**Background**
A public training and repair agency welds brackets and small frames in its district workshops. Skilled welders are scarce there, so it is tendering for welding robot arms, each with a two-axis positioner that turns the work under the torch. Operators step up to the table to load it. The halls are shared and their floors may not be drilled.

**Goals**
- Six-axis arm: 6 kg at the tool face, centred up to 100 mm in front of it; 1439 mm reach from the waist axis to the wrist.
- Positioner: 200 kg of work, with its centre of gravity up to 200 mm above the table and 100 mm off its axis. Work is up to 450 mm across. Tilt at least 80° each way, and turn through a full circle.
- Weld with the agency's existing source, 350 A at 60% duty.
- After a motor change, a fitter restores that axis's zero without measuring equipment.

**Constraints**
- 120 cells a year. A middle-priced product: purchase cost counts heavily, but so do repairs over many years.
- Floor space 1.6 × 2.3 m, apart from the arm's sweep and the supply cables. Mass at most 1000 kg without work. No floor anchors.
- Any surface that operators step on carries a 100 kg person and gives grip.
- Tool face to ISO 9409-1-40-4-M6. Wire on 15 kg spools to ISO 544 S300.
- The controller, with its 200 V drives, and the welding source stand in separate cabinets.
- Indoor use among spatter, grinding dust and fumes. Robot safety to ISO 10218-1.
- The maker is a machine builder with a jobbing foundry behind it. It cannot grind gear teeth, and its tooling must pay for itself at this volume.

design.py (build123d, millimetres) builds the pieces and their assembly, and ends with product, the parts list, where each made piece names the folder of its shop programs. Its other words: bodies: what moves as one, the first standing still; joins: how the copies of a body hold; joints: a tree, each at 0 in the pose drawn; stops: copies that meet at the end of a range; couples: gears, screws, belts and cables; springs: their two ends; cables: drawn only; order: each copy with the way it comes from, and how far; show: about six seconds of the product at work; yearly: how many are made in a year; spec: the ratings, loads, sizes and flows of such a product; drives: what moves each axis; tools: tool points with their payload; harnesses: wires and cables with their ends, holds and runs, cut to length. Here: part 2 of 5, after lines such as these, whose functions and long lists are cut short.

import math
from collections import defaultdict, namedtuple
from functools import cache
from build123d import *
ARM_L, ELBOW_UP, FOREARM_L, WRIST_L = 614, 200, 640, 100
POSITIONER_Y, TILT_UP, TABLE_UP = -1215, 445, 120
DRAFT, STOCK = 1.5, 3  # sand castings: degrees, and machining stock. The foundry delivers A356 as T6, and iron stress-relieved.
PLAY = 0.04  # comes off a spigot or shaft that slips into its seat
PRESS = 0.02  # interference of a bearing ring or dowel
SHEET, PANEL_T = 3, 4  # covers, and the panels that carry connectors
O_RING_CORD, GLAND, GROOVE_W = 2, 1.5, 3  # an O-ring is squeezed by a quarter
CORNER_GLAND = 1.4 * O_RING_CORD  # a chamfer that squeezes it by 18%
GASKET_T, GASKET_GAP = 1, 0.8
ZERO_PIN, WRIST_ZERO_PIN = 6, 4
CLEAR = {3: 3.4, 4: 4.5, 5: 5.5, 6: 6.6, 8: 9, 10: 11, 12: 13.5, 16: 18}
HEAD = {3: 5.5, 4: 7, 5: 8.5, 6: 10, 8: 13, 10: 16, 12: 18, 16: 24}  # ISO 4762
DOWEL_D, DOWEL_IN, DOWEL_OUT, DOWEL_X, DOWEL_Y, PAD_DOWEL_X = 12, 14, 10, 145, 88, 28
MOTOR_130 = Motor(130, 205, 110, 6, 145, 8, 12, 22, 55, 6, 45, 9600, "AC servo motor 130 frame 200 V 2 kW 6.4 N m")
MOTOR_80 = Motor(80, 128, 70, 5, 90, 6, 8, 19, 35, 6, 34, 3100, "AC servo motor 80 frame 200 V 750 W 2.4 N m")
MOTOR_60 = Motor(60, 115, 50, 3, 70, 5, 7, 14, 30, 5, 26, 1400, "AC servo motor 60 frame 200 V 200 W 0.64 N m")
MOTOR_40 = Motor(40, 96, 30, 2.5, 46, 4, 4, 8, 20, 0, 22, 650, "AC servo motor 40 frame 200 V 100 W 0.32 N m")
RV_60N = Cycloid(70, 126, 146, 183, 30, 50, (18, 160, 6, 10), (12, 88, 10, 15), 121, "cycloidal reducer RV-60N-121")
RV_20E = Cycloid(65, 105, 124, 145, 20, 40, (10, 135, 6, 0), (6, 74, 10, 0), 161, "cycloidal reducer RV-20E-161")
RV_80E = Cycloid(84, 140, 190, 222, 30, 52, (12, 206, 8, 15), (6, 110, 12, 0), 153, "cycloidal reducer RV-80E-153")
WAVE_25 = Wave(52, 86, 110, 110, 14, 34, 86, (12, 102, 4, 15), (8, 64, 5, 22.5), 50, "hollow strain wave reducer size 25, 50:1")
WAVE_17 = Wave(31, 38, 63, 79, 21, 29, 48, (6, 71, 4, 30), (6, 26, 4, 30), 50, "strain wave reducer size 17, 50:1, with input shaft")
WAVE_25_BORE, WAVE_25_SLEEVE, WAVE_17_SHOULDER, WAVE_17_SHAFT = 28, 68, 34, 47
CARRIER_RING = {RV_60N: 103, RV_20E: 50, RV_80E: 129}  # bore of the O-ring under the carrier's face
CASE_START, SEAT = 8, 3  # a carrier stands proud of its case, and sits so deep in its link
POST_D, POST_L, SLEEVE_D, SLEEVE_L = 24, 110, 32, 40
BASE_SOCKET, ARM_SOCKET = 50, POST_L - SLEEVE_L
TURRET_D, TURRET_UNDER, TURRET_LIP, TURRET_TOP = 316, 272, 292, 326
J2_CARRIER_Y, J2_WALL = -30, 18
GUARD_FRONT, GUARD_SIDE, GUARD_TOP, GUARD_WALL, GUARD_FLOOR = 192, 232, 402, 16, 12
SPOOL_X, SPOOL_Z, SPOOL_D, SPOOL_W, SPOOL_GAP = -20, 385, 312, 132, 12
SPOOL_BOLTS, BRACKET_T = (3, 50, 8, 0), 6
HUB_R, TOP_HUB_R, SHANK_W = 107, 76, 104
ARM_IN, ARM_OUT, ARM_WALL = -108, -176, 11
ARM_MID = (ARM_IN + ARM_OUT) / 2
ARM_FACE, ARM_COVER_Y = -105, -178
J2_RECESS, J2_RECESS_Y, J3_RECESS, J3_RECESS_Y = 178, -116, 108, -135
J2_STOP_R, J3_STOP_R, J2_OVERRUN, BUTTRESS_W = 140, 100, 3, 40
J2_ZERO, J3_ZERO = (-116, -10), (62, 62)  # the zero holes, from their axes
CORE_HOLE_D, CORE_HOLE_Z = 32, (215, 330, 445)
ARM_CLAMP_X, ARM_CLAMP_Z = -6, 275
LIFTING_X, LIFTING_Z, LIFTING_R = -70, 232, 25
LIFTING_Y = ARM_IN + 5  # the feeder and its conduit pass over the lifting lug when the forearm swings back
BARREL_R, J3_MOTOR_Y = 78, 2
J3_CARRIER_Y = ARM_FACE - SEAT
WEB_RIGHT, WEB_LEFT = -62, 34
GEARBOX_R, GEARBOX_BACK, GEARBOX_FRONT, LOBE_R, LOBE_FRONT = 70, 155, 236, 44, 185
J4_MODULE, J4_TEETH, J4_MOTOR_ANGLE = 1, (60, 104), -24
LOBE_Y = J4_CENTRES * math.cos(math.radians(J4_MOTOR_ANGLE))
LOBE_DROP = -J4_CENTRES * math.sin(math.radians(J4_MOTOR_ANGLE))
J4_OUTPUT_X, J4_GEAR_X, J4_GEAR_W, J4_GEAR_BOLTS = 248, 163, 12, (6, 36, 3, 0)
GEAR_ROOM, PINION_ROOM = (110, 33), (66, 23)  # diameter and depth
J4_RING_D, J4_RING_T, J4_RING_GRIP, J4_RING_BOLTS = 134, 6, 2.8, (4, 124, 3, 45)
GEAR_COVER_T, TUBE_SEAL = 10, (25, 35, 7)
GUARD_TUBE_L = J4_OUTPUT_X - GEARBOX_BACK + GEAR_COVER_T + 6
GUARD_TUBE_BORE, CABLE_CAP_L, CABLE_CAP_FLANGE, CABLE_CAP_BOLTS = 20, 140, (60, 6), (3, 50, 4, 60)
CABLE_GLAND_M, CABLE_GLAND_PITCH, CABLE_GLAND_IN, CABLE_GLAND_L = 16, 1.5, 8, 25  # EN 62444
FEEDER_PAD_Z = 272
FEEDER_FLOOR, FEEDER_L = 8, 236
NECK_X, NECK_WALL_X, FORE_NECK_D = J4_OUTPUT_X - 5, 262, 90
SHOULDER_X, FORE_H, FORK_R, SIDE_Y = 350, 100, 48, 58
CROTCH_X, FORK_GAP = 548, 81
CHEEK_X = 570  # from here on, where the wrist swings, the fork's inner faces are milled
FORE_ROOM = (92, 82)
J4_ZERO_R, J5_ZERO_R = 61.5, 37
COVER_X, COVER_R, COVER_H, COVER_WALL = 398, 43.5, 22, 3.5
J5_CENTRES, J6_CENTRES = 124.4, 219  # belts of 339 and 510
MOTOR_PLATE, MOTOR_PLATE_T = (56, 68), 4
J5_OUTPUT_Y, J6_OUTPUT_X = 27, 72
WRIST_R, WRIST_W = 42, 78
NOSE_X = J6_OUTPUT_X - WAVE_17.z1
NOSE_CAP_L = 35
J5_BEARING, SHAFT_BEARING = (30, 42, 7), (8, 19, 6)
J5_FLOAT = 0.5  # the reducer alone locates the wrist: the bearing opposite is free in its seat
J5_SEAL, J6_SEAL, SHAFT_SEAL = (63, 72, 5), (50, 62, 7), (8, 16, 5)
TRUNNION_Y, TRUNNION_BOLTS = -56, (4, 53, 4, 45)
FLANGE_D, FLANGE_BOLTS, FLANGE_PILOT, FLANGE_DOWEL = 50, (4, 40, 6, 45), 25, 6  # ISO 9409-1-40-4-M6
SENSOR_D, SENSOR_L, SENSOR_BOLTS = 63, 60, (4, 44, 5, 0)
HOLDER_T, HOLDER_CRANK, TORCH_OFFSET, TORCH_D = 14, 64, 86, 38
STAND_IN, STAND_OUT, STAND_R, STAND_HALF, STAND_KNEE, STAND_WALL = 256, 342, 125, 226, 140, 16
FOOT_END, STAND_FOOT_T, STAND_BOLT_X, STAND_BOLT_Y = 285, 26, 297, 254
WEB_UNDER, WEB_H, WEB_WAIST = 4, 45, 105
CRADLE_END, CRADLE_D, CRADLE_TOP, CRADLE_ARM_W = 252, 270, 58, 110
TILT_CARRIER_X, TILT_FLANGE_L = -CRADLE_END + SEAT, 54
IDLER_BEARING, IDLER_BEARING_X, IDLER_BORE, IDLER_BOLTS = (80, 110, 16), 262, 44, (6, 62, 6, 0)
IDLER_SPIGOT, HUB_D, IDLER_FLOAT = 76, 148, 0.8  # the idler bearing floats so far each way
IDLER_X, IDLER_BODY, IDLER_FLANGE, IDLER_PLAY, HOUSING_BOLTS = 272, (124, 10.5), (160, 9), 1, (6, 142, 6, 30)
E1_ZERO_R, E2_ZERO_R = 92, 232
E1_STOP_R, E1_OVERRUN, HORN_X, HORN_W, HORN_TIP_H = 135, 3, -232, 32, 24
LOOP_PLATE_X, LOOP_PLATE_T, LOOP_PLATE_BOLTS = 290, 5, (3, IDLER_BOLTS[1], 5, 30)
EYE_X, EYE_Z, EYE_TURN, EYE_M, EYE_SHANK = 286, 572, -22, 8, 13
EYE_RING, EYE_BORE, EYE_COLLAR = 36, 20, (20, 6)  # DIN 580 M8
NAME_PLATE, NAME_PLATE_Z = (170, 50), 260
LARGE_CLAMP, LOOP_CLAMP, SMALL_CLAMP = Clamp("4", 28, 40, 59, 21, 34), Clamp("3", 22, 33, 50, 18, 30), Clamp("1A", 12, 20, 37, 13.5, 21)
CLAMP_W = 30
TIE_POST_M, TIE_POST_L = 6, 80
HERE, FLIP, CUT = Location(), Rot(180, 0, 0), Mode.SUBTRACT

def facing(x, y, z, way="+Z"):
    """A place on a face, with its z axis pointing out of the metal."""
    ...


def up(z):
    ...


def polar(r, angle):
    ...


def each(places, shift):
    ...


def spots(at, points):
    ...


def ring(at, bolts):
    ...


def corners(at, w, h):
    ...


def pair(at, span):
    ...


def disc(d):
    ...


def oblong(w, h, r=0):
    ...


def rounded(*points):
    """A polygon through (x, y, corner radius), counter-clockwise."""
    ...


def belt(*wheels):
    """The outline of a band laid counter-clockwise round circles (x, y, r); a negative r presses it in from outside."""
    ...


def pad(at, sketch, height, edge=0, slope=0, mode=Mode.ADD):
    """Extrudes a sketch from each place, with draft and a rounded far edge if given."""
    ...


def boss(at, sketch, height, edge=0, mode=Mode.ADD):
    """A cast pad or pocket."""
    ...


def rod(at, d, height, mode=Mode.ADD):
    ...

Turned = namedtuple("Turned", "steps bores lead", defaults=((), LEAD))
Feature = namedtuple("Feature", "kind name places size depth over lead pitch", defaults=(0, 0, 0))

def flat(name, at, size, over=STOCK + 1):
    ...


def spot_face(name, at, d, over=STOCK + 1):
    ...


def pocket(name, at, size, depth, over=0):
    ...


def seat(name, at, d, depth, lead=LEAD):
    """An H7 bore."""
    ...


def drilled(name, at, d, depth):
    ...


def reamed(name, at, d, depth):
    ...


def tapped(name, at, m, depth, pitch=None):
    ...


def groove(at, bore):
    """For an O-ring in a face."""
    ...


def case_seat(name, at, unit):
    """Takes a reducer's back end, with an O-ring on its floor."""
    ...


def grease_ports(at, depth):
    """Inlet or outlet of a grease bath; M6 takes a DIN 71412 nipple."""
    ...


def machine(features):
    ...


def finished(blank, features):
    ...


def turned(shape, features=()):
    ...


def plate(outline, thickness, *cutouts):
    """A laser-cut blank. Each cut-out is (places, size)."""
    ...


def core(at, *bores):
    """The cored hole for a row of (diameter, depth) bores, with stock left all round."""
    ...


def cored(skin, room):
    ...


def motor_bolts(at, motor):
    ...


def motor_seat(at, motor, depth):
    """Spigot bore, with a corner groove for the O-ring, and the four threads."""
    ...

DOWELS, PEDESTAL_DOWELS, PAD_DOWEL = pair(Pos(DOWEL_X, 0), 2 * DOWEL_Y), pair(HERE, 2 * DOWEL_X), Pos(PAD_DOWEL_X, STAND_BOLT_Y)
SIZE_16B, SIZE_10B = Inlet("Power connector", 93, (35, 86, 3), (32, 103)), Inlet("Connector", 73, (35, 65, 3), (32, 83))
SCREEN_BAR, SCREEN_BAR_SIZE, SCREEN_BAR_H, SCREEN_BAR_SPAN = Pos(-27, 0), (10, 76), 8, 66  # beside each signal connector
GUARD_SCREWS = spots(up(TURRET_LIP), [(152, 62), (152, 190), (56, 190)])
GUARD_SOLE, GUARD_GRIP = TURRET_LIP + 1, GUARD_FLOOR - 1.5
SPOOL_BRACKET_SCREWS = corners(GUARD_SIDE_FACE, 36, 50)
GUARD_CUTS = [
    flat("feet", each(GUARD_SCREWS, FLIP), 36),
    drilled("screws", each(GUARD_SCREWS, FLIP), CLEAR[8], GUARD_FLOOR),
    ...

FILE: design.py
@cache
def guard_skin():
    """The saddle round the J2 motor, which also carries the spool."""
    side = GUARD_SIDE + 4
    with BuildPart() as skin:
        plan = rounded((GUARD_FRONT + 2, 30, 6), (GUARD_FRONT + 2, side, 24), (20, side, 6), (20, 140, 6), (124, 140, 40), (124, 30, 6))
        boss(up(GUARD_SOLE), plan, GUARD_TOP - GUARD_SOLE)
        boss(each(GUARD_SCREWS, up(1)), disc(28), -STOCK - 1)
        room = Pos(GUARD_FRONT - GUARD_WALL + 2 - 150, GUARD_SIDE - GUARD_WALL + 2 - 150, GUARD_TOP)
        boss(room, oblong(300, 300, 14), TURRET_LIP + GUARD_FLOOR - GUARD_TOP, 5, CUT)
        rod(facing(GUARD_FRONT + 5, 108, GUARD_TOP + 72, "+X"), 204, -30, CUT)
    return skin.part


def make_motor_guard():
    return finished(guard_skin(), GUARD_CUTS)


SPOOL_FACE = facing(SPOOL_X, GUARD_SIDE + BRACKET_T, SPOOL_Z, "+Y")


def make_spool_bracket():
    """Drawn as seen from the robot's right: x forward, y up."""
    outline = rounded((88, 306, 8), (88, 520, 12), (50, 520, 12), (30, 440, 20), (-66, 430, 30), (-66, 340, 30), (16, 306, 20))
    screws = [Pos(at.position.X, at.position.Z) for at in SPOOL_BRACKET_SCREWS]
    return plate(outline, BRACKET_T, (screws + ring(Pos(SPOOL_X, SPOOL_Z), SPOOL_BOLTS), CLEAR[8]))


# ================================================================ Upper arm
J2_CASE_FACE = facing(0, J2_CARRIER_Y - RV_60N.z1, 0, "+Y")
J3_SEAT_FACE = facing(0, ARM_FACE, ARM_L, "+Y")
ARM_STOPS = [up(z) * J2_CASE_FACE for z in (J2_STOP_R, ARM_L - J3_STOP_R)]
J2_ZERO_LUG = Pos(J2_ZERO[0], -8, J2_ZERO[1]) * J2_CASE_FACE
ARM_CLAMP = facing(ARM_CLAMP_X, ARM_COVER_Y - 5, ARM_CLAMP_Z, "-Y") * Rot(0, 0, 90)
J2_COVER_FACE, J3_COVER_FACE = facing(0, ARM_COVER_Y, 0, "-Y"), facing(0, ARM_COVER_Y, ARM_L, "-Y")
J2_COVER_BOLTS, J3_COVER_BOLTS = (6, J2_RECESS + 11, 4, 0), (4, J3_RECESS + 13, 4, 45)
J2_RECESS_FLOOR, J3_RECESS_FLOOR = facing(0, J2_RECESS_Y, 0, "-Y"), facing(0, J3_RECESS_Y, ARM_L, "-Y")
LIFTING_BOSS = facing(LIFTING_X, LIFTING_Y, LIFTING_Z, "+Y")
# Spent grease leaves each reducer on the side away from its motor, through the floor of its seat and out by the hub's rim.
J2_WAY, J2_WAY_R, J2_WAY_Y, J3_WAY_R, J3_WAY_Y = Rot(0, -70, 0), 54, -109, 15, -126
J2_SEAT_Y, J2_RIM_R = J2_CARRIER_Y - RV_60N.length - GLAND, HUB_R - 4
J2_OUTLET, J3_OUTLET = J2_WAY * facing(0, J2_WAY_Y, J2_RIM_R + 1), facing(0, J3_WAY_Y, ARM_L + TOP_HUB_R)
UPPER_ARM_CUTS = [
    flat("J2 case face", J2_CASE_FACE, 2 * HUB_R),
    case_seat("J2 case", J2_CASE_FACE, RV_60N),
    drilled("J2 case screws", ring(J2_CASE_FACE, RV_60N.case_bolts), CLEAR[6], J2_CASE_FACE.position.Y - J2_RECESS_Y),
    flat("J3 face", J3_SEAT_FACE, 140),
    seat("J3 carrier", J3_SEAT_FACE, RV_20E.carrier, SEAT),
    groove(J3_SEAT_FACE * up(-SEAT), CARRIER_RING[RV_20E]),
    drilled("J3 carrier screws", ring(J3_SEAT_FACE * up(-SEAT), RV_20E.carrier_bolts), CLEAR[10], J3_CARRIER_Y - J3_RECESS_Y),
    flat("J2 stop boss", ARM_STOPS[0] * Pos(0, 12), 88),
    flat("J3 stop boss", ARM_STOPS[1], 54),
    reamed("stop posts", ARM_STOPS, POST_D, ARM_SOCKET),
    reamed("J2 zero hole", J2_ZERO_LUG, ZERO_PIN, 12),
    reamed("J3 zero hole", facing(0, ARM_MID, ARM_L, "-Y") * Pos(*J3_ZERO), ZERO_PIN, ARM_FACE - ARM_MID),
    tapped("lifting eye", LIFTING_BOSS, 12, 24),
    flat("J2 cover face", J2_COVER_FACE, 2 * HUB_R),
    flat("J3 cover face", J3_COVER_FACE, 2 * TOP_HUB_R),
    flat("clamp pad", ARM_CLAMP, 76),
    flat("J2 screw seats", J2_RECESS_FLOOR, J2_RECESS - 6),
    flat("J3 screw seats", J3_RECESS_FLOOR, J3_RECESS - 10),
    tapped("covers", ring(J2_COVER_FACE, J2_COVER_BOLTS) + ring(J3_COVER_FACE, J3_COVER_BOLTS), 4, 10),
    tapped("cable clamp", pair(ARM_CLAMP, LARGE_CLAMP.span), 6, 16),
    drilled("J2 grease way", J2_WAY * facing(0, J2_SEAT_Y, J2_WAY_R, "+Y"), 4.5, J2_SEAT_Y - J2_WAY_Y),
    drilled("J3 grease way", facing(0, J3_CARRIER_Y, ARM_L + J3_WAY_R, "+Y"), 5, J3_CARRIER_Y - J3_WAY_Y + 1),
    *grease_ports(J2_OUTLET, J2_RIM_R - J2_WAY_R + 6), *grease_ports(J3_OUTLET, TOP_HUB_R - J3_WAY_R + 1),
]


@cache
def upper_arm_skin():
    parting = facing(0, ARM_MID, 0, "-Y")
    half, sweep_r = SHANK_W / 2, 260
    with BuildPart() as skin:
        outline = belt((0, 0, HUB_R), (half + 4 + sweep_r, 235, -sweep_r), (half - 2 + sweep_r, 455, -sweep_r), (0, ARM_L, TOP_HUB_R),
                       (2 - half - sweep_r, 455, -sweep_r), (-4 - half - sweep_r, 235, -sweep_r))
        boss(parting, outline, ARM_MID - ARM_OUT, 13)
        boss(parting, outline, ARM_MID - ARM_IN, 13)
        # Hubs
        outward, inward = ARM_MID - ARM_COVER_Y + STOCK, ARM_MID - ARM_FACE - STOCK
        boss(parting, disc(2 * J2_RIM_R), ARM_MID - J2_CASE_FACE.position.Y - STOCK, 8)
        boss(parting, disc(2 * HUB_R - 10), outward)
        boss(parting * Pos(0, ARM_L), disc(2 * TOP_HUB_R - 16), inward)
        boss(parting * Pos(0, ARM_L), disc(2 * TOP_HUB_R - 10), outward)
        # Sunk panel along the inner face
        boss(facing(0, ARM_IN, 0, "-Y"), belt((0, 195, 36), (0, 458, 30)), 3, 2, CUT)
        boss(J2_CASE_FACE * up(STOCK), disc(RV_60N.body - 2 * STOCK), -22, 3, CUT)
        # Lugs for the zero holes, and sockets of the stop posts
        boss(parting, belt((*J2_ZERO, 10), (-90, -8, 12)), ARM_MID - J2_ZERO_LUG.position.Y)
        boss(parting * Pos(0, ARM_L), belt((*J3_ZERO, 10), (36, 36, 14)), ARM_MID - ARM_FACE + 1)
        for lug in (belt((0, J2_STOP_R - 30, 28), (0, J2_STOP_R, 28)), Pos(0, ARM_L - J3_STOP_R) * disc(2 * POST_D)):
            boss(parting, lug, ARM_MID - J2_CASE_FACE.position.Y - STOCK - 0.5)
        # Lifting lug on the rear flank, and the cable clamp's pad
        boss(parting, belt(*[(x, LIFTING_Z, LIFTING_R) for x in (LIFTING_X, -half)]), ARM_MID - LIFTING_Y, 4)
        boss(ARM_CLAMP * up(-10), oblong(32, 64, 6), 10 + STOCK)
    return skin.part


CORE_HOLES = [facing(0, ARM_MID, z, "-Y") for z in CORE_HOLE_Z]


@cache
def upper_arm_room():
    with BuildPart() as room:
        side = [(66, 102, 14), (44, 200, 200), (38, 460, 200), (48, 548, 14)]
        pad(facing(0, ARM_IN - ARM_WALL, 0, "-Y"), rounded(*side, *[(-x, z, r) for x, z, r in side[::-1]]), ARM_IN - ARM_OUT - 2 * ARM_WALL)
        fillet(room.edges().group_by(Axis.Y)[0] + room.edges().group_by(Axis.Y)[-1], 6)
        rod(each(CORE_HOLES, up(ARM_MID - ARM_IN)), CORE_HOLE_D, ARM_IN - ARM_OUT)
        rod(ARM_STOPS, 2 * POST_D - 2, ARM_OUT - J2_CASE_FACE.position.Y, CUT)
        boss(J2_COVER_FACE * up(STOCK), disc(J2_RECESS), ARM_COVER_Y - J2_RECESS_Y, 3)
        boss(J3_COVER_FACE * up(STOCK), disc(J3_RECESS), ARM_COVER_Y - J3_RECESS_Y, 3)
    return room.part


def make_upper_arm():
    return finished(cored(upper_arm_skin(), upper_arm_room()), UPPER_ARM_CUTS)


def make_shoulder_cover():
    return plate(disc(J2_RECESS + 23), SHEET, (ring(HERE, J2_COVER_BOLTS), CLEAR[4]))


def make_elbow_cover():
    return plate(disc(J3_RECESS + 26), SHEET, (ring(HERE, J3_COVER_BOLTS), CLEAR[4]))


# ================================================================ Elbow housing
J3_CASE_FACE = facing(0, J3_CARRIER_Y + RV_20E.z1, 0, "-Y")
J3_MOTOR_FACE = facing(0, J3_MOTOR_Y, 0, "+Y")
J4_CASE_FACE = facing(J4_OUTPUT_X - WAVE_25.z1, 0, ELBOW_UP, "+X")
GEAR_COVER_FACE = facing(GEARBOX_BACK, 0, ELBOW_UP, "-X")
LOBE = Pos(LOBE_Y, LOBE_DROP)  # the J4 motor's axis on that face
GEAR_COVER_SCREWS = (spots(HERE, [polar(GEARBOX_R - 7.5, a - J4_MOTOR_ANGLE) for a in (60, 140, 220, 300)])
                     + spots(LOBE, [polar(LOBE_R - 5.5, a) for a in (0, 90, -90)]))
GEAR_COVER_DOWELS, COVER_DOWEL_D = pair(Rot(0, 0, -J4_MOTOR_ANGLE) * Pos(-11, 0), 123), 5
J4_RIM = facing(GEARBOX_FRONT, 0, ELBOW_UP, "+X")
J3_INLET = facing(0, -26, -BARREL_R - 1, "-Z")  # grease passes the reducer and leaves by the arm's top hub
FEEDER_PAD = facing(191, 0, FEEDER_PAD_Z)
FEEDER_PAD_SCREWS = corners(FEEDER_PAD, 30, 60)
OUTRIGGER = facing(0, WEB_RIGHT, 0, "-Y") * Rot(0, 0, 40) * Pos(138, 0)
OUTRIGGER_SCREWS = spots(HERE, [(-13, -24), (13, -24)])
ELBOW_CUTS = [
    flat("J3 case face", J3_CASE_FACE, 2 * BARREL_R + 4),
    case_seat("J3 case", J3_CASE_FACE, RV_20E),
    pocket("grease room", J3_CASE_FACE * up(-26), 108, 22),
    tapped("J3 case screws", ring(J3_CASE_FACE, RV_20E.case_bolts), 6, 18),
    reamed("J3 zero hole", facing(0, WEB_RIGHT, 0, "-Y") * Pos(*J3_ZERO), ZERO_PIN, 12),
    flat("J3 motor face", J3_MOTOR_FACE, 120),
    *motor_seat(J3_MOTOR_FACE, MOTOR_80, 6),
    pocket("J3 input gear", J3_MOTOR_FACE * up(-6), 40, 17),
    flat("J4 rim", J4_RIM, 2 * GEARBOX_R + 4, 6),
    pocket("J4 reducer shroud", J4_RIM, WAVE_25.flange + 2, GEARBOX_FRONT - J4_CASE_FACE.position.X),
    case_seat("J4 case", J4_CASE_FACE, WAVE_25),
    tapped("J4 case screws", ring(J4_CASE_FACE, WAVE_25.case_bolts), 4, 12),
    tapped("cover ring", ring(J4_RIM, J4_RING_BOLTS), 3, 10),
    reamed("J4 zero hole", J4_RIM * Pos(0, -J4_ZERO_R), WRIST_ZERO_PIN, 8),
    flat("gear cover face", GEAR_COVER_FACE, 2 * GEARBOX_R + 4, 7),
    flat("lobe face", GEAR_COVER_FACE * LOBE * Pos(-8, 0), (2 * LOBE_R + 22, 2 * LOBE_R + 4, 20), 7),
    pocket("gear room", GEAR_COVER_FACE, *GEAR_ROOM),
    pocket("gear hub", GEAR_COVER_FACE * up(-GEAR_ROOM[1]), 60, 7),
    pocket("pinion room", GEAR_COVER_FACE * LOBE, *PINION_ROOM),
    tapped("gear cover", each(GEAR_COVER_FACE, GEAR_COVER_SCREWS), 4, 12),
    reamed("dowels", each(GEAR_COVER_FACE, GEAR_COVER_DOWELS), COVER_DOWEL_D, 10),
    flat("feeder pad", FEEDER_PAD, (86, 110, 10), 5),
    tapped("feeder plate", FEEDER_PAD_SCREWS, 8, 16),
]
ELBOW_JIG_HOLES = [tapped("conduit bracket", each(OUTRIGGER, OUTRIGGER_SCREWS), 6, 12), *grease_ports(J3_INLET, 27)]


def barrel(at, r, length, edge):
    """A cast cylinder that lies in the parting, its xz plane. Both ends have draft, and the far one is rounded."""
    side = r + 1
    crown = side * math.tan(math.radians(DRAFT))
    with BuildPart() as lump:
        pad(up(-crown - 1), disc(2 * r), length + 2 * crown + 1.5, edge)
        ends = rounded((0, -crown, 0), (side, 0, 0), (side, length, 0), (0, length + crown, 0), (-side, length, 0), (-side, 0, 0))
        pad(facing(-side, 0, 0, "+X"), ends, 2 * side, mode=Mode.INTERSECT)
    add(at * lump.part)


@cache
def elbow_skin():
    parting = facing(0, 0, 0, "-Y")
    back = GEARBOX_BACK - 2
    with BuildPart() as gearbox:
        pad(facing(back - 6, 0, ELBOW_UP, "+X"), belt((0, -LOBE_DROP, LOBE_R + 2), (LOBE_Y, -LOBE_DROP, LOBE_R)), LOBE_FRONT - back + 8, 8)
        split(bisect_by=Plane((LOBE_FRONT + 2, 0, 0), z_dir=(*polar(-1, DRAFT), 0)))
        pad(facing(back - 6, 0, ELBOW_UP, "+X"), disc(2 * GEARBOX_R), GEARBOX_FRONT - back + 11, 14)
        lean = 140 * math.tan(math.radians(DRAFT))
        plan = rounded((back - lean, 0, 0), (back, -140, 0), (GEARBOX_FRONT + 1, -140, 0),
                       (GEARBOX_FRONT + 1 + lean, 0, 0), (GEARBOX_FRONT + 1, 140, 0), (back, 140, 0))
        pad(HERE, plan, 2 * ELBOW_UP, mode=Mode.INTERSECT)
    with BuildPart() as skin:
        boss(parting, disc(2 * BARREL_R + 2), STOCK - J3_CASE_FACE.position.Y)
        boss(parting, disc(116), -J3_MOTOR_Y - STOCK)
        # The web's front flank is the lower stop of J3, and the lug on the barrel the upper one.
        web = [(124, 37.5, 40), (228, 76, 44), (228, 196, 12), (164, 196, 12), (164, 114, 10)]
        lug = [(29, 83, 6), (31, 114, 12), (3, 114, 12), (-4, 50, 12)]
        boss(parting, rounded((30, -56, 12), *web, *lug), -WEB_RIGHT, 8)
        boss(parting, rounded((72, -10, 12), *[(x - 1, z + 1, r) for x, z, r in web[:3]], *[(x + 1, z - 1, r) for x, z, r in web[3:]],
                              (24, 78, 12), (58, 44, 30)), -WEB_LEFT, 8)
        add(gearbox.part)
        # Cheek on the right, and the feeder's pad
        boss(parting * Pos(196, ELBOW_UP + 16), oblong(72, 100, 30), 106, 22)
        for side in (-1, 1):
            boss(parting * Pos(FEEDER_PAD.position.X, FEEDER_PAD_Z - 21), oblong(64, 50, 6), side * 44, 3)
    return skin.part


WEB_POCKET = rounded((80, 36, 10), (204, 84, 8), (204, 108, 8), (54, 74, 8))


@cache
def elbow_room():
    with BuildPart() as room:
        core(J3_CASE_FACE, (RV_20E.body, 27), (108, 21), (40, 34))
        core(GEAR_COVER_FACE, GEAR_ROOM, (60, 20))
        core(GEAR_COVER_FACE * LOBE, PINION_ROOM)
        core(GEAR_COVER_FACE * Pos(*polar(52, -J4_MOTOR_ANGLE)), (48, PINION_ROOM[1]))
        # Relief under the gear cover, where the stop lug keeps the cutter off
        for angle, width in ((0, 80), (22, 44)):
            pad(GEAR_COVER_FACE * Rot(0, 0, angle) * Pos(0, GEARBOX_R + 5.5, 10), oblong(width, 12, 3), -12)
        core(J4_RIM, (WAVE_25.flange + 2, GEARBOX_FRONT - J4_CASE_FACE.position.X), (WAVE_25.pilot, 20))
        boss(facing(0, WEB_LEFT, 0, "-Y"), WEB_POCKET, WEB_LEFT - WEB_RIGHT - 18, 6)
    return room.part


def make_elbow_housing():
    return finished(cored(elbow_skin(), elbow_room()), ELBOW_CUTS + ELBOW_JIG_HOLES)


CABLE_CAP_SEAT = up(GEAR_COVER_T)
J4_PORTS = pair(Pos(-32, 0, GEAR_COVER_T), 64)  # filler and drain: the J4 gears reach 15 m/s, and run in oil
GEAR_COVER_CUTS = [
    seat("tube seal", up(GEAR_COVER_T), TUBE_SEAL[1], TUBE_SEAL[2]),
    pocket("guard tube", up(GEAR_COVER_T - TUBE_SEAL[2]), TUBE_SEAL[0] + 3, 4),
    seat("motor spigot", LOBE * up(GEAR_COVER_T), MOTOR_60.spigot, GEAR_COVER_T + 0.5),
    tapped("motor screws", motor_bolts(LOBE * up(GEAR_COVER_T), MOTOR_60), MOTOR_60.m, GEAR_COVER_T),
    tapped("cable cap", ring(CABLE_CAP_SEAT, CABLE_CAP_BOLTS), 4, 7),
    tapped("oil ports", J4_PORTS, 6, GEAR_COVER_T),
    reamed("dowels", each(GEAR_COVER_DOWELS, up(GEAR_COVER_T)), COVER_DOWEL_D, GEAR_COVER_T + 1),
    drilled("cover screws", each(GEAR_COVER_SCREWS, up(GEAR_COVER_T)), CLEAR[4], GEAR_COVER_T),
]


def make_gear_cover(cuts=GEAR_COVER_CUTS):
    with BuildSketch() as outline:
        Circle(GEARBOX_R)
        add(belt((0, LOBE_DROP, LOBE_R + 2), (LOBE_Y, LOBE_DROP, LOBE_R)))
    return finished(plate(outline.sketch, GEAR_COVER_T), cuts)


# The ring keeps spatter off the J4 reducer's seal and screws.
J4_RING = Turned([(J4_RING_D, J4_RING_T)], [(WAVE_25.flange + 2, J4_RING_T / 2), (WAVE_25.output + 1, J4_RING_T / 2)])
J4_RING_CUTS = [pocket("screw heads", ring(up(J4_RING_T), J4_RING_BOLTS), HEAD[3] + 1, J4_RING_T - J4_RING_GRIP),
                drilled("screws", ring(up(J4_RING_GRIP), J4_RING_BOLTS), CLEAR[3], J4_RING_GRIP),
                drilled("gauge pin", Pos(0, -J4_ZERO_R, J4_RING_T), WRIST_ZERO_PIN + 1, J4_RING_T)]


def make_j4_cover_ring():
    return turned(J4_RING, J4_RING_CUTS)


# The forearm presses its flange onto an O-ring, which shuts the front of the oil bath.
GUARD_TUBE = Turned([(50 - PLAY, SEAT), (WAVE_25_BORE - PLAY, 6), (TUBE_SEAL[0], GUARD_TUBE_L - SEAT - 6)], [(GUARD_TUBE_BORE, GUARD_TUBE_L)])
TUBE_BUSH_FLANGE = 3
TUBE_BUSH = Turned([(24, TUBE_BUSH_FLANGE), (GUARD_TUBE_BORE + 0.08, 10)], [(15, TUBE_BUSH_FLANGE + 10)], 0.8)
# The cap shuts the wrist's wires in from their gland to the guard tube, and gives them the length to twist in.
CABLE_CAP = Turned([CABLE_CAP_FLANGE, (38, 14), (26, CABLE_CAP_L - CABLE_CAP_FLANGE[1] - 14)],
                   [(30, 14), (CABLE_GLAND_M - CABLE_GLAND_PITCH, CABLE_CAP_L - 14)], 0.8)
CABLE_CAP_CUTS = [drilled("screws", ring(FLIP, CABLE_CAP_BOLTS), CLEAR[4], CABLE_CAP_FLANGE[1]),
                  tapped("gland", up(CABLE_CAP_L), CABLE_GLAND_M, CABLE_GLAND_IN + 2, CABLE_GLAND_PITCH)]


def make_guard_tube():
    return turned(GUARD_TUBE)


def make_tube_bush():
    return turned(TUBE_BUSH)


def make_cable_cap():
    return turned(CABLE_CAP, CABLE_CAP_CUTS)


FEEDER_SCREWS = spots(HERE, [(FEEDER_L - 10, -48), (FEEDER_L - 10, 70), (-6, -40), (-6, 0)])
PLATE_CLAMP = Pos(36, -58) * Rot(0, 0, 135)
PLATE_TIE_POST = Pos(-4, 72)
PLATE_FITTINGS = [*pair(PLATE_CLAMP, LARGE_CLAMP.span), PLATE_TIE_POST]
FEEDER_PLATE_CUTS = [tapped("feeder, clamp and tie post", each(FEEDER_SCREWS + PLATE_FITTINGS, up(BRACKET_T)), 6, BRACKET_T)]


def make_feeder_plate(cuts=FEEDER_PLATE_CUTS):
    holes = [Pos(at.position.X, at.position.Y) for at in FEEDER_PAD_SCREWS]
    outline = rounded((-18, -88, 12), (40, -88, 12), (62, -66, 12), (242, -66, 12), (242, 94, 12), (-18, 94, 12))
    return finished(plate(outline, BRACKET_T, (holes, CLEAR[8]), (Pos(60, 20), (76, 92, 16))), cuts)


BRACKET_W, BRACKET_FOOT, BRACKET_LEG, BENT_T, BEND_R = 46, 36, 174, 6, 10  # conduit bracket
ELBOW_CLAMP = facing(0, 0, WEB_RIGHT - ARM_COVER_Y + LARGE_CLAMP.up + 5, "+Y")
CONDUIT_BRACKET_CUTS = [tapped("clamp", pair(ELBOW_CLAMP, LARGE_CLAMP.span), 6, BENT_T), drilled("foot", each(OUTRIGGER_SCREWS, FLIP), CLEAR[6], BENT_T)]


def make_conduit_bracket():
    with BuildPart() as bracket:
        section = rounded((-BRACKET_FOOT, 0, 0), (0, 0, BEND_R + BENT_T), (0, BRACKET_LEG, 0),
                          (-BENT_T, BRACKET_LEG, 0), (-BENT_T, BENT_T, BEND_R), (-BRACKET_FOOT, BENT_T, 0))
        pad(facing(-BRACKET_W / 2, 0, 0, "+X"), section, BRACKET_W)
        machine(CONDUIT_BRACKET_CUTS)
    return bracket.part


# ================================================================ Forearm
NECK_FACE = facing(NECK_X, 0, 0, "-X")
CROTCH_FACE = facing(CROTCH_X, 0, 0, "+X")
CROTCH_SCREWS = corners(HERE, 44, 84)
LEFT_SIDE, RIGHT_SIDE = facing(0, SIDE_Y, 0, "+Y"), facing(0, -SIDE_Y, 0, "-Y")
J5_DRIVE, J6_DRIVE = LEFT_SIDE * Pos(FOREARM_L - J5_CENTRES, 0), RIGHT_SIDE * Pos(FOREARM_L - J6_CENTRES, 0)
PLATE_SCREWS = corners(HERE, 36, 56)
SIDE_COVER_SCREWS = spots(HERE, [(x, side * y) for x, y in ((378, 29), (468, 36), (585, 36)) for side in (-1, 1)])
J5_CASE_FACE = facing(FOREARM_L, J5_OUTPUT_Y + WAVE_17.z0, 0, "+Y")
TRUNNION_FACE = facing(FOREARM_L, TRUNNION_Y + 5, 0, "-Y")
NECK_BACK_FACE = Feature("back", "J4 screw seats", [facing(NECK_WALL_X, 0, 0, "-X")], 75, STOCK)
NECK_TIE_POST = facing(NECK_WALL_X, 0, 29, "+X")
J4_ZERO_HOLE, J5_ZERO_HOLE = up(-J4_ZERO_R) * NECK_FACE, RIGHT_SIDE * Pos(FOREARM_L + J5_ZERO_R, 0)

FOREARM_CUTS = [
    flat("sides", each([LEFT_SIDE, RIGHT_SIDE], Pos(510, 0)), (390, FORE_H + 10, 10)),
    pocket("motor plates", [J5_DRIVE, J6_DRIVE], (MOTOR_PLATE[0] + 8, MOTOR_PLATE[1] + 1, 5.5), MOTOR_PLATE_T),
    pocket("motor windows", each([J5_DRIVE, J6_DRIVE], Pos(-2, 0, -MOTOR_PLATE_T)), (56, 44, 5.5), 9),
    pocket("J6 plug window", LEFT_SIDE * Pos(428, 0), (84, 52, 11), 13),
    pocket("J5 plug window", RIGHT_SIDE * Pos(497, 0), (70, 52, 11), 13),
    tapped("motor plates", each([J5_DRIVE, J6_DRIVE], each(up(-MOTOR_PLATE_T), PLATE_SCREWS)), 4, 8),
    tapped("side covers", each([LEFT_SIDE, RIGHT_SIDE], SIDE_COVER_SCREWS), 4, 9),
    pocket("J5 case flange", LEFT_SIDE * Pos(FOREARM_L, 0), WAVE_17.flange + 1, SIDE_Y - J5_CASE_FACE.position.Y),
    seat("J5 case", J5_CASE_FACE, WAVE_17.body, 8 + STOCK),
    tapped("J5 case screws", ring(J5_CASE_FACE, WAVE_17.case_bolts), 4, 7.5 + STOCK),
    pocket("trunnion flange", RIGHT_SIDE * Pos(FOREARM_L, 0), 63, SIDE_Y + TRUNNION_FACE.position.Y),
    seat("trunnion", TRUNNION_FACE, 43, 11 + STOCK),
    tapped("trunnion screws", ring(TRUNNION_FACE, TRUNNION_BOLTS), 4, 10.5 + STOCK),
    tapped("J5 zero hole's plug", J5_ZERO_HOLE, 6, 8),
    reamed("J5 zero hole", J5_ZERO_HOLE, WRIST_ZERO_PIN, SIDE_Y - FORK_GAP / 2 + STOCK + 0.5),
    flat("neck", NECK_FACE, 104, 6),
    flat("zero lug", J4_ZERO_HOLE, 36, 6),
    reamed("J4 zero hole", J4_ZERO_HOLE, WRIST_ZERO_PIN, 16),
    seat("J4 output", NECK_FACE, WAVE_25.output, J4_OUTPUT_X - NECK_X),
    pocket("cable way", facing(J4_OUTPUT_X, 0, 0, "-X"), 44, 18),
    drilled("J4 output screws", ring(facing(J4_OUTPUT_X, 0, 0, "-X"), WAVE_25.output_bolts), CLEAR[5], 16),
    tapped("tie post", NECK_TIE_POST * up(J4_OUTPUT_X - NECK_WALL_X) * FLIP, TIE_POST_M, 16),
    NECK_BACK_FACE,
    pocket("fork", facing(CHEEK_X + 62, 0, FORE_H / 2 + 1), (146, FORK_GAP, 11), FORE_H + 3),
]
FOREARM_JIG_HOLES = [tapped("fork cover", each(CROTCH_FACE, CROTCH_SCREWS), 3, 8)]


@cache
def forearm_skin():
    parting = facing(0, 0, 0, "-Y")
    with BuildPart() as skin:
        outline = belt((SHOULDER_X - 20, 0, FORE_H / 2 + 1), (FOREARM_L, 0, FORK_R + 1))
        for side in (-1, 1):
            boss(parting, outline, side * (SIDE_Y + STOCK), 10)
        split(bisect_by=Plane.YZ.offset(SHOULDER_X))
        # The shoulders draw in to the neck: (distance behind the full section, share of its width, share of its height)
        full = Plane.YZ.offset(SHOULDER_X).to_local_coords(skin.faces().sort_by(Axis.X)[0])
        rows = ((0, 1, 1), (14, 0.98, 0.99), (28, 0.9, 0.96), (40, 0.76, 0.88), (50, 0.5, 0.6))
        loft([Plane.YZ.offset(SHOULDER_X - back) * full.transform_geometry(Matrix([[w, 0, 0, 0], [0, h, 0, 0], [0, 0, 1, 0]])) for back, w, h in rows])
        rod(facing(NECK_X, 0, 0, "+X"), FORE_NECK_D, SHOULDER_X - NECK_X - 10)
        barrel(facing(NECK_X - 2, 0, 0, "+X") * Rot(0, 0, 90), FORE_NECK_D / 2 + 4, 22, 3)
        for side in (-1, 1):
            boss(parting * Pos(NECK_X + 6, 6 - J4_ZERO_R), oblong(18, 26, 3), side * 7, 2)  # lug for the zero hole
    return skin.part


@cache
def forearm_room():
    with BuildPart() as room:
        pad(facing(CROTCH_X - 8, 0, 0, "+X"), oblong(*FORE_ROOM, 12), SHOULDER_X - CROTCH_X - 8, 10)
        rod(facing(NECK_WALL_X + 2, 0, 0, "+X"), FORE_NECK_D - 14, 100)
        rod(facing(NECK_X - 8, 0, 0, "+X"), 38, 40)
        pad(CROTCH_FACE, oblong(70, 72, 12), -12)
        pad(CROTCH_FACE, oblong(FORK_GAP, FORE_H + 10), CHEEK_X - CROTCH_X)
        pad(CROTCH_FACE, oblong(FORK_GAP - 2 * STOCK, FORE_H + 10), FOREARM_L + FORK_R + 5 - CROTCH_X)
    return room.part


def make_forearm():
    return finished(cored(forearm_skin(), forearm_room()), FOREARM_CUTS + FOREARM_JIG_HOLES)


SIDE_COVER_CUTS = [
    flat("joint face", FLIP * Pos((COVER_X + FOREARM_L) / 2, 0), (350, 100, 10)),
    drilled("screws", each(SIDE_COVER_SCREWS, FLIP), CLEAR[4], 9),
    pocket("screw heads", each(SIDE_COVER_SCREWS, up(COVER_H)), 8, COVER_H - 8),
]


@cache
def side_cover_room():
    with BuildPart() as room:
        boss(up(-2), belt((COVER_X, 0, COVER_R - COVER_WALL), (FOREARM_L, 0, COVER_R - COVER_WALL)), COVER_H + 2 - COVER_WALL, 10)
        pad(each(SIDE_COVER_SCREWS, up(COVER_H)), disc(16), -COVER_H - 3, slope=3, mode=CUT)
    return room.part


@cache
def side_cover_skin():
    with BuildPart() as skin:
        boss(up(-2), belt((COVER_X, 0, COVER_R), (FOREARM_L, 0, COVER_R)), COVER_H + 2, 13)
    return skin.part


def make_side_cover():
    return finished(cored(side_cover_skin(), side_cover_room()), SIDE_COVER_CUTS)


def make_side_gasket():
    with BuildPart() as gasket:
        for r, mode in ((COVER_R, Mode.ADD), (COVER_R - COVER_WALL, CUT)):
            pad(HERE, belt((COVER_X, 0, r), (FOREARM_L, 0, r)), GASKET_T, mode=mode)
        rod(SIDE_COVER_SCREWS, 13, GASKET_T)
        rod(SIDE_COVER_SCREWS, CLEAR[4], GASKET_T, CUT)
    return gasket.part


def make_fork_cover():
    return plate(oblong(FORK_GAP - 3, 93, 4), 1.5, (CROTCH_SCREWS, CLEAR[3]))


MOTOR_PLATE_CUTS = [tapped("motor screws", motor_bolts(FLIP * Rot(0, 0, 180), MOTOR_40), MOTOR_40.m, MOTOR_PLATE_T)]


def make_motor_plate(cuts=MOTOR_PLATE_CUTS):
    """Its slots take up the belt."""
    return finished(plate(oblong(*MOTOR_PLATE, 6), MOTOR_PLATE_T, (HERE, MOTOR_40.spigot + 0.3), (PLATE_SCREWS, (12, CLEAR[4], 2.2))), cuts)


# ================================================================ Wrist
WRIST_LEFT, WRIST_RIGHT, NOSE_FACE = facing(0, WRIST_W / 2, 0, "+Y"), facing(0, -WRIST_W / 2, 0, "-Y"), facing(NOSE_X, 0, 0, "+X")
J5_OUTPUT_FACE, WRIST_WALL = facing(0, J5_OUTPUT_Y, 0, "+Y"), 8
J5_SCREW_SEATS = ring(J5_OUTPUT_FACE * up(2 - WRIST_WALL) * FLIP, WAVE_17.output_bolts)  # sunk, to clear the mitre gear
WRIST_PORTS = [facing(-WRIST_R, y, 0, "-X") for y in (-20, 8)]
WRIST_JIG_HOLES = grease_ports(WRIST_PORTS, 25)
WRIST_CUTS = [
    flat("sides", [WRIST_LEFT, WRIST_RIGHT], 100, 6),
    seat("J5 seal", WRIST_LEFT, J5_SEAL[1], J5_SEAL[2], 0.3),
    pocket("J5 reducer", WRIST_LEFT * up(-J5_SEAL[2]), WAVE_17.body + 2, 5),
    seat("J5 output", J5_OUTPUT_FACE * up(2), WAVE_17.output, 2, 0.3),
    drilled("J5 output screws", ring(J5_OUTPUT_FACE, WAVE_17.output_bolts), CLEAR[4], WRIST_WALL),
    seat("J5 bearing", WRIST_RIGHT, J5_BEARING[1], J5_BEARING[2] + J5_FLOAT),
    pocket("gear room", WRIST_RIGHT * up(-J5_BEARING[2]), 38, WRIST_W / 2 - J5_BEARING[2] + J5_OUTPUT_Y - WRIST_WALL),
    spot_face("J5 screw heads", J5_SCREW_SEATS, HEAD[4] + 1),
    reamed("J5 zero hole", WRIST_RIGHT * Pos(J5_ZERO_R, 0), WRIST_ZERO_PIN, 8),
    flat("nose", NOSE_FACE, 90, 6),
    case_seat("J6 case", NOSE_FACE, WAVE_17),
    pocket("J6 gear", NOSE_FACE * up(-3), 35, 34),
    tapped("J6 case screws", ring(NOSE_FACE, WAVE_17.case_bolts), 4, 8.5),
]


@cache
def wrist_skin():
    with BuildPart() as skin:
        barrel(WRIST_LEFT * up(-WRIST_W - 2), WRIST_R, WRIST_W + 4, 0)
        barrel(facing(0, 0, 0, "+X"), WAVE_17.flange / 2, NOSE_X + 2, 0)
    return skin.part


@cache
def wrist_room():
    with BuildPart() as room:
        core(WRIST_RIGHT, (38, WRIST_W / 2 + J5_OUTPUT_Y - WRIST_WALL), (22, 30))
        core(WRIST_LEFT, (WAVE_17.body + 2, 10))
        core(NOSE_FACE, (35, NOSE_X))
    return room.part


def make_wrist_housing():
    return finished(cored(wrist_skin(), wrist_room()), WRIST_CUTS + WRIST_JIG_HOLES)


WRIST_TRUNNION = Turned([(62, 5), (43 - PLAY, 10.5), (33, 1.5), (J5_BEARING[0] + PRESS / 2, J5_BEARING[2])],
                        [(SHAFT_BEARING[1] - PRESS / 2, 6), (14, 2), SHAFT_SEAL[1:], (SHAFT_BEARING[1] - PRESS / 2, 11)], 0.3)
WRIST_TRUNNION_CUTS = [drilled("screws", ring(FLIP, TRUNNION_BOLTS), CLEAR[4], 5)]
MITRE_SHAFT_Y, FLAT_DEPTH = -75, 0.5
MITRE_JOURNAL = SHAFT_BEARING[0] - 0.01  # g6: it slides through its bearings
MITRE_SHAFT = Turned([(MITRE_JOURNAL, 14), (11, 5), (MITRE_JOURNAL, 36)], (), 0.3)
MITRE_SHAFT_CUTS = [flat("set screw flats", facing(4 - FLAT_DEPTH, 0, z, "+X"), (20, w, 2.1), 1) for z, w in ((11, 4.5), (45.5, 6))]
NOSE_CAP = Turned([(WAVE_17.flange, NOSE_CAP_L)], [(WAVE_17.body, 19), (FLANGE_D + 3, 9), (J6_SEAL[1], J6_SEAL[2])], 0.3)
NOSE_CAP_CUTS = [drilled("screws", ring(up(NOSE_CAP_L), WAVE_17.case_bolts), CLEAR[4], NOSE_CAP_L),
                 # At J6's zero it is in line with the flange's dowel hole, and a gauge with two pins spans them.
                 reamed("J6 zero hole", Pos(WAVE_17.case_bolts[1] / 2, 0, NOSE_CAP_L), WRIST_ZERO_PIN, 8)]
FLANGE_L = WRIST_L - J6_OUTPUT_X + 2
TOOL_FLANGE = Turned([(FLANGE_D, FLANGE_L)], [(WAVE_17.output, 2), (14, FLANGE_L - 8), (FLANGE_PILOT, 6)])
FLANGE_DOWEL_AT = Pos(FLANGE_BOLTS[1] / 2, 0)
TOOL_FLANGE_CUTS = [
    pocket("screw heads", ring(up(FLANGE_L), WAVE_17.output_bolts), 7.6, 16),
    drilled("output screws", ring(up(FLANGE_L - 16), WAVE_17.output_bolts), CLEAR[4], FLANGE_L - 18),
    tapped("tool screws", ring(up(FLANGE_L), FLANGE_BOLTS), 6, 12),
    reamed("dowel", FLANGE_DOWEL_AT * up(FLANGE_L), FLANGE_DOWEL, 7),
]


def make_wrist_trunnion():
    return turned(WRIST_TRUNNION, WRIST_TRUNNION_CUTS)


def make_mitre_shaft():
    return turned(MITRE_SHAFT, MITRE_SHAFT_CUTS)


def make_nose_cap():
    return turned(NOSE_CAP, NOSE_CAP_CUTS)


def make_tool_flange():
    return turned(TOOL_FLANGE, TOOL_FLANGE_CUTS)


JAW_X, JAW_W, JAW_H, SLIT, HOLDER_ARM_W, HOLDER_GRIP = TORCH_OFFSET + 28, 30, 20, 4, 18, 12
JAW_SCREW = facing(JAW_X, -JAW_W / 2, HOLDER_CRANK, "-Y")
JAW_FACE = Pos(TORCH_OFFSET, 0, HOLDER_CRANK + JAW_H / 2)
TORCH_HOLDER_CUTS = [
    flat("sensor face", FLIP, SENSOR_D + 8, 6),
    seat("sensor pilot", FLIP, FLANGE_PILOT, 5),
    drilled("sensor screws", ring(FLIP, SENSOR_BOLTS), CLEAR[5], HOLDER_T + 1),
    spot_face("clamp screw", JAW_SCREW, HEAD[6] + 2),
    tapped("clamp screw", JAW_SCREW, 6, JAW_W + 1.5),
    drilled("clamp screw", JAW_SCREW, CLEAR[6], JAW_W / 2 - SLIT / 2),
    flat("torch face", JAW_FACE * Pos(6, 0), (74, 60, 8)),
    seat("torch", JAW_FACE, TORCH_D, JAW_H + 1),
    pocket("slit", JAW_FACE * Pos(29, 0), (30, SLIT + 0.2, SLIT / 2), JAW_H + 1),
    spot_face("sensor screws", ring(up(HOLDER_GRIP), SENSOR_BOLTS), HEAD[5] + 1.5, 38),
]


@cache
def torch_holder_skin():
    parting, back, front = facing(0, 0, 0, "-Y"), HOLDER_CRANK - JAW_H / 2, HOLDER_CRANK + JAW_H / 2
    arm = rounded((-20, 3, 0), (26, 3, 0), (TORCH_OFFSET - 16, back + 6, 0), (TORCH_OFFSET - 16, front - 2, 0), (TORCH_OFFSET - 34, front - 2, 12))
    with BuildPart() as skin:
        barrel(up(-2), SENSOR_D / 2, HOLDER_T + 2, 3)
        barrel(JAW_FACE * up(2) * FLIP, TORCH_D / 2 + 6, JAW_H + 2, 2)
        for side in (-1, 1):
            boss(parting, arm, side * HOLDER_ARM_W / 2, 3)
            boss(parting * Pos(JAW_X - 5, HOLDER_CRANK), oblong(28, JAW_H - 2, 4), side * (JAW_W / 2 + 1.5), 1.5)
    return skin.part


def make_torch_holder():
    return finished(torch_holder_skin(), TORCH_HOLDER_CUTS)


# ================================================================ Positioner frame
NEAR_FACE, FAR_FACE = facing(STAND_OUT, 0, 0, "+X"), facing(-STAND_OUT, 0, 0, "-X") * Rot(0, 0, 180)
TILT_CASE_FACE = facing(TILT_CARRIER_X - RV_80E.z0, 0, TILT_UP, "-X")
IDLER_FACE = facing(IDLER_X, 0, TILT_UP, "+X")
E1_STOP = facing(-CRADLE_END, 0, TILT_UP - E1_STOP_R, "+X")
STAND_FEET = corners(HERE, 2 * STAND_BOLT_X, 2 * STAND_BOLT_Y)
STAND_DOWELS = each(spots(PAD_DOWEL, [(-STAND_BOLT_X, 0), (STAND_BOLT_X, 0)]), Rot(0, 0, 90))
EYES = spots(up(EYE_Z), [(-EYE_X, 0), (EYE_X, 0)])
FAR_ROOM_TOP = 290
STAND_EARTH = facing(STAND_IN + 14, -150, 70, "+X")
STAND_CLAMP = facing(LOOP_PLATE_X + LOOP_PLATE_T, 90, 298, "+X") * Rot(0, 0, 15)


def stand_outline(inset=0, floor=WEB_UNDER):
    """A stand as seen along the tilt axis: upright to the knee, then tapering to the round top."""
    half, r = STAND_HALF - inset, STAND_R - inset
    knee = half - 4
    lean = math.atan2(knee, TILT_UP - STAND_KNEE) - math.asin(r / math.hypot(knee, TILT_UP - STAND_KNEE))
    corner = 8 if inset else 0
    return rounded((half, floor, corner), (knee, STAND_KNEE, 120), (0, TILT_UP + r / math.sin(lean), r), (-knee, STAND_KNEE, 120), (-half, floor, corner))


def below(outline, top):
    with BuildSketch() as sketch:
        add(outline)
        with Locations((0, top)):
            Rectangle(2 * FOOT_END, 2 * TILT_UP, align=(Align.CENTER, Align.MIN), mode=CUT)
        fillet(sketch.vertices().group_by(Axis.Y)[-1], 10)
    return sketch.sketch


RIM_SCREWS = [(side * y, z) for side in (-1, 1) for y, z in ((70, 14), (215, 50), (173, 270))]
NEAR_COVER_SCREWS = spots(HERE, RIM_SCREWS) + spots(Pos(0, TILT_UP), [polar(STAND_R - 10, a) for a in (20, 90, 160)])
FAR_COVER_SCREWS = spots(HERE, RIM_SCREWS + [(side * 40, FAR_ROOM_TOP + 9) for side in (-1, 1)])
POSITIONER_FRAME_CUTS = [
    flat("feet", each(STAND_FEET, FLIP), (112, 84, 6), STOCK + 0.5),
    drilled("foot bolts", each(STAND_FEET, FLIP), CLEAR[16], STAND_FOOT_T),
    reamed("dowels", each(STAND_DOWELS, FLIP), DOWEL_D, DOWEL_OUT + 2),
    flat("cover faces", each([NEAR_FACE, FAR_FACE], Pos(0, 285)), (600, 600, 6)),
    flat("bearing boss", IDLER_FACE, IDLER_FLANGE[0] + 12),
    pocket("idler housing", IDLER_FACE, IDLER_BODY[0] + IDLER_PLAY, IDLER_X - IDLER_BEARING_X + IDLER_FLOAT),
    pocket("trunnion", IDLER_FACE * up(IDLER_BEARING_X - IDLER_X), 100, 9),
    tapped("idler housing", ring(IDLER_FACE, HOUSING_BOLTS), 6, IDLER_X - STAND_IN + 2),
    reamed("E1 zero hole", IDLER_FACE * Pos(E1_ZERO_R, 0, -2), ZERO_PIN, 15),
    tapped("covers", each(NEAR_FACE, NEAR_COVER_SCREWS) + each(FAR_FACE, FAR_COVER_SCREWS), 5, 11),
    flat("reducer face", TILT_CASE_FACE, RV_80E.flange + 2),
    seat("tilt reducer", TILT_CASE_FACE, RV_80E.body, 27),
    tapped("tilt case screws", ring(TILT_CASE_FACE, RV_80E.case_bolts), 8, 16),
    reamed("stop post", FAR_FACE * Pos(0, E1_STOP.position.Z), POST_D, STAND_OUT - CRADLE_END),
    flat("eye seats", EYES, EYE_COLLAR[0] + 12),
]
POSITIONER_FRAME_JIG_HOLES = [tapped("eye bolts", EYES, EYE_M, 22), tapped("earth screw", STAND_EARTH, 6, 12),
                              tapped("cable clamp", pair(STAND_CLAMP, LOOP_CLAMP.span), 6, 16)]


@cache
def positioner_skin():
    parting, outer = up(WEB_UNDER), STAND_OUT + STOCK
    with BuildPart() as stand:
        pad(facing(outer, 0, 0, "+X"), stand_outline(), -120)
        split(bisect_by=Plane((STAND_IN, 0, TILT_UP), z_dir=(math.cos(math.radians(1.1)), 0, -math.sin(math.radians(1.1)))))
        inner = stand.faces().sort_by(Axis.X)[0]
        fillet(inner.edges().sort_by(Axis.Z)[1:], 6)
        boss(parting * Pos(STAND_BOLT_X, 0), oblong(2 * (outer - STAND_BOLT_X) - 1, 2 * FOOT_END, 8), STAND_FOOT_T - WEB_UNDER, 3)
        boss(each(STAND_FEET[2:], parting), oblong(88, 62, 8), -WEB_UNDER - STOCK)
        boss(EYES[1] * up(-8), disc(EYE_COLLAR[0] + 6), 8 + STOCK)
    with BuildPart() as saddle:
        # The spine of the floor web sweeps up into both stands.
        sweep_line = rounded((-STAND_IN - 6, 30, 0), (STAND_IN + 6, 30, 0), (STAND_IN + 6, 300, 0), (STAND_IN - 30, WEB_H + 30, 110),
                             (30 - STAND_IN, WEB_H + 30, 110), (-STAND_IN - 6, 300, 0))
        pad(facing(0, 90, 0, "-Y"), sweep_line, 180)
        pad(facing(-outer, 0, 0, "+X"), rounded((-76, 20, 0), (76, 20, 0), (52, 310, 0), (-52, 310, 0)), 2 * outer, mode=Mode.INTERSECT)
        fillet([e for e in saddle.edges() if abs(e.center().Y) > 40 and e.center().Z > WEB_H and abs(e.center().X) < STAND_IN + 3], 5)
    with BuildPart() as skin:
        add([stand.part, Rot(0, 0, 180) * stand.part])
        for inset, height, edge in ((0, WEB_H - 10, 8), (26, WEB_H + 8, 12)):
            end, waist = 196 - inset, WEB_WAIST - inset / 2
            side = [(-STAND_IN - 20, -end, 14), (-236, -end + 6, 20), (-200, -end + 46, 60), (-150, -end + 56, 70), (-86, -waist, 90)]
            side += [(-x, y, r) for x, y, r in side[::-1]]
            boss(parting, rounded(*side, *[(-x, -y, r) for x, y, r in side]), height, edge)
        add(saddle.part)
    return skin.part


@cache
def positioner_room():
    outer, depth = STAND_OUT + STOCK, STAND_OUT + STOCK - STAND_IN - 14
    hollow = stand_outline(STAND_WALL + 3, WEB_UNDER + STAND_WALL + 4)
    with BuildPart() as room:
        pad(facing(outer, 0, 0, "+X"), hollow, -depth, 6)
        rod(IDLER_FACE * up(STOCK), IDLER_FLANGE[0] + 6, -10, CUT)
        pad(STAND_CLAMP, oblong(CLAMP_W + 4, LOOP_CLAMP.length + 4, 6), -30, mode=CUT)
        pad(facing(-outer, 0, 0, "+X"), below(hollow, FAR_ROOM_TOP), depth, 6)
        for side in (-1, 1):
            pad(facing(14 - STAND_OUT, 0, 0, "+X"), belt((side * 112, 280, 44), (side * 122, 356, 20)), depth - 18, 6)
        # Cable tunnel
        end = [(STAND_IN + 30, 26, 0), (STAND_IN + 30, 180, 0), (STAND_IN + 8, 180, 10), (STAND_IN - 10, 61, 110)]
        pad(facing(0, 47, 0, "-Y"), rounded(*end, *[(-x, z, r) for x, z, r in end[::-1]]), 94)
        rod(facing(-outer, 0, TILT_UP, "+X"), RV_80E.flange + 6, outer + TILT_CASE_FACE.position.X - STOCK)
        rod(facing(-outer, 0, TILT_UP, "+X"), RV_80E.body - 6, outer - STAND_IN - 9)
    return room.part


def make_positioner_frame():
    return finished(cored(positioner_skin(), positioner_room()), POSITIONER_FRAME_CUTS + POSITIONER_FRAME_JIG_HOLES)


STAND_INLETS = {SIZE_16B: Pos(-112, 138), SIZE_10B: Pos(-42, 128)}
RETURN_GLAND, BLANKS = Pos(26, 148), [Pos(74, 138), Pos(120, 138)]
TILT_GROMMET, COVER_EARTH = Pos(0, 200), Pos(-170, 170)
NAME_PLATE_SCREWS = spots(HERE, [(side * (NAME_PLATE[0] / 2 - 7), 0) for side in (-1, 1)])
NEAR_COVER_CUTS = [*[tapped("connector", corners(at * up(PANEL_T), *size.screws), 4, PANEL_T) for size, at in STAND_INLETS.items()],
                   tapped("earth screw", COVER_EARTH * up(PANEL_T), 6, PANEL_T),
                   tapped("screen bar", pair(STAND_INLETS[SIZE_10B] * SCREEN_BAR * up(PANEL_T), SCREEN_BAR_SPAN), 4, PANEL_T),
                   tapped("name plate", each(Pos(0, NAME_PLATE_Z, PANEL_T), NAME_PLATE_SCREWS), 3, PANEL_T)]


def make_near_cover(cuts=NEAR_COVER_CUTS):
    return finished(plate(stand_outline(2, WEB_UNDER + 2), PANEL_T, (NEAR_COVER_SCREWS, CLEAR[5]),
                          *[(at, size.hole) for size, at in STAND_INLETS.items()], (RETURN_GLAND, 24.4), (BLANKS, CLEAR[6])), cuts)


def make_far_cover():
    return plate(below(stand_outline(2, WEB_UNDER + 2), FAR_ROOM_TOP + 18), SHEET, (FAR_COVER_SCREWS, CLEAR[5]), (TILT_GROMMET, 40))


def make_name_plate():
    return plate(oblong(*NAME_PLATE, 4), SHEET, (NAME_PLATE_SCREWS, CLEAR[3]))


TILT_SEAT = RV_80E.length - RV_80E.z1 + GLAND
TILT_FLANGE = Turned([(RV_80E.flange, TILT_FLANGE_L)], [(RV_80E.body, TILT_SEAT), (MOTOR_130.spigot, TILT_FLANGE_L - TILT_SEAT)])
E1_INLET = Pos(-82, 0, TILT_FLANGE_L)  # grease passes the reducer and leaves by the cradle's end
TILT_FLANGE_CUTS = [drilled("case screws", ring(up(TILT_FLANGE_L), RV_80E.case_bolts), CLEAR[8], TILT_FLANGE_L),
                    seat("O-ring corner", up(TILT_FLANGE_L), MOTOR_130.spigot, 3, CORNER_GLAND),
                    tapped("motor screws", motor_bolts(up(TILT_FLANGE_L), MOTOR_130), 8, 15),
                    *grease_ports(E1_INLET, TILT_FLANGE_L - TILT_SEAT)]
HOUSING_L = IDLER_BODY[1] + IDLER_FLANGE[1]
HOUSING_LIP = IDLER_X + IDLER_FLANGE[1] - IDLER_BEARING_X - IDLER_BEARING[2] - IDLER_FLOAT
IDLER_HOUSING = Turned([IDLER_BODY, IDLER_FLANGE], [(IDLER_BEARING[1], HOUSING_L - HOUSING_LIP), (102, HOUSING_LIP)])
IDLER_HOUSING_CUTS = [drilled("screws", ring(up(HOUSING_L), HOUSING_BOLTS), HOUSING_BOLTS[2] + IDLER_PLAY, IDLER_FLANGE[1])]
IDLER_L, IDLER_COLLAR, IDLER_SINK = LOOP_PLATE_X - (CRADLE_END - 5), LOOP_PLATE_X - IDLER_BEARING_X - IDLER_BEARING[2], 7
IDLER_TRUNNION = Turned([(IDLER_SPIGOT - PLAY, IDLER_L - IDLER_BEARING[2] - IDLER_COLLAR), (IDLER_BEARING[0] + PRESS, IDLER_BEARING[2]),
                         (IDLER_BEARING[0] + 8, IDLER_COLLAR)], [(IDLER_BORE, IDLER_L)], 1)
IDLER_TRUNNION_CUTS = [pocket("screw heads", ring(up(IDLER_L), IDLER_BOLTS), HEAD[6] + 1, IDLER_SINK),
                       drilled("screws", ring(up(IDLER_L - IDLER_SINK), IDLER_BOLTS), CLEAR[6], IDLER_L - IDLER_SINK),
                       tapped("loop plate", ring(up(IDLER_L), LOOP_PLATE_BOLTS), 5, 10)]
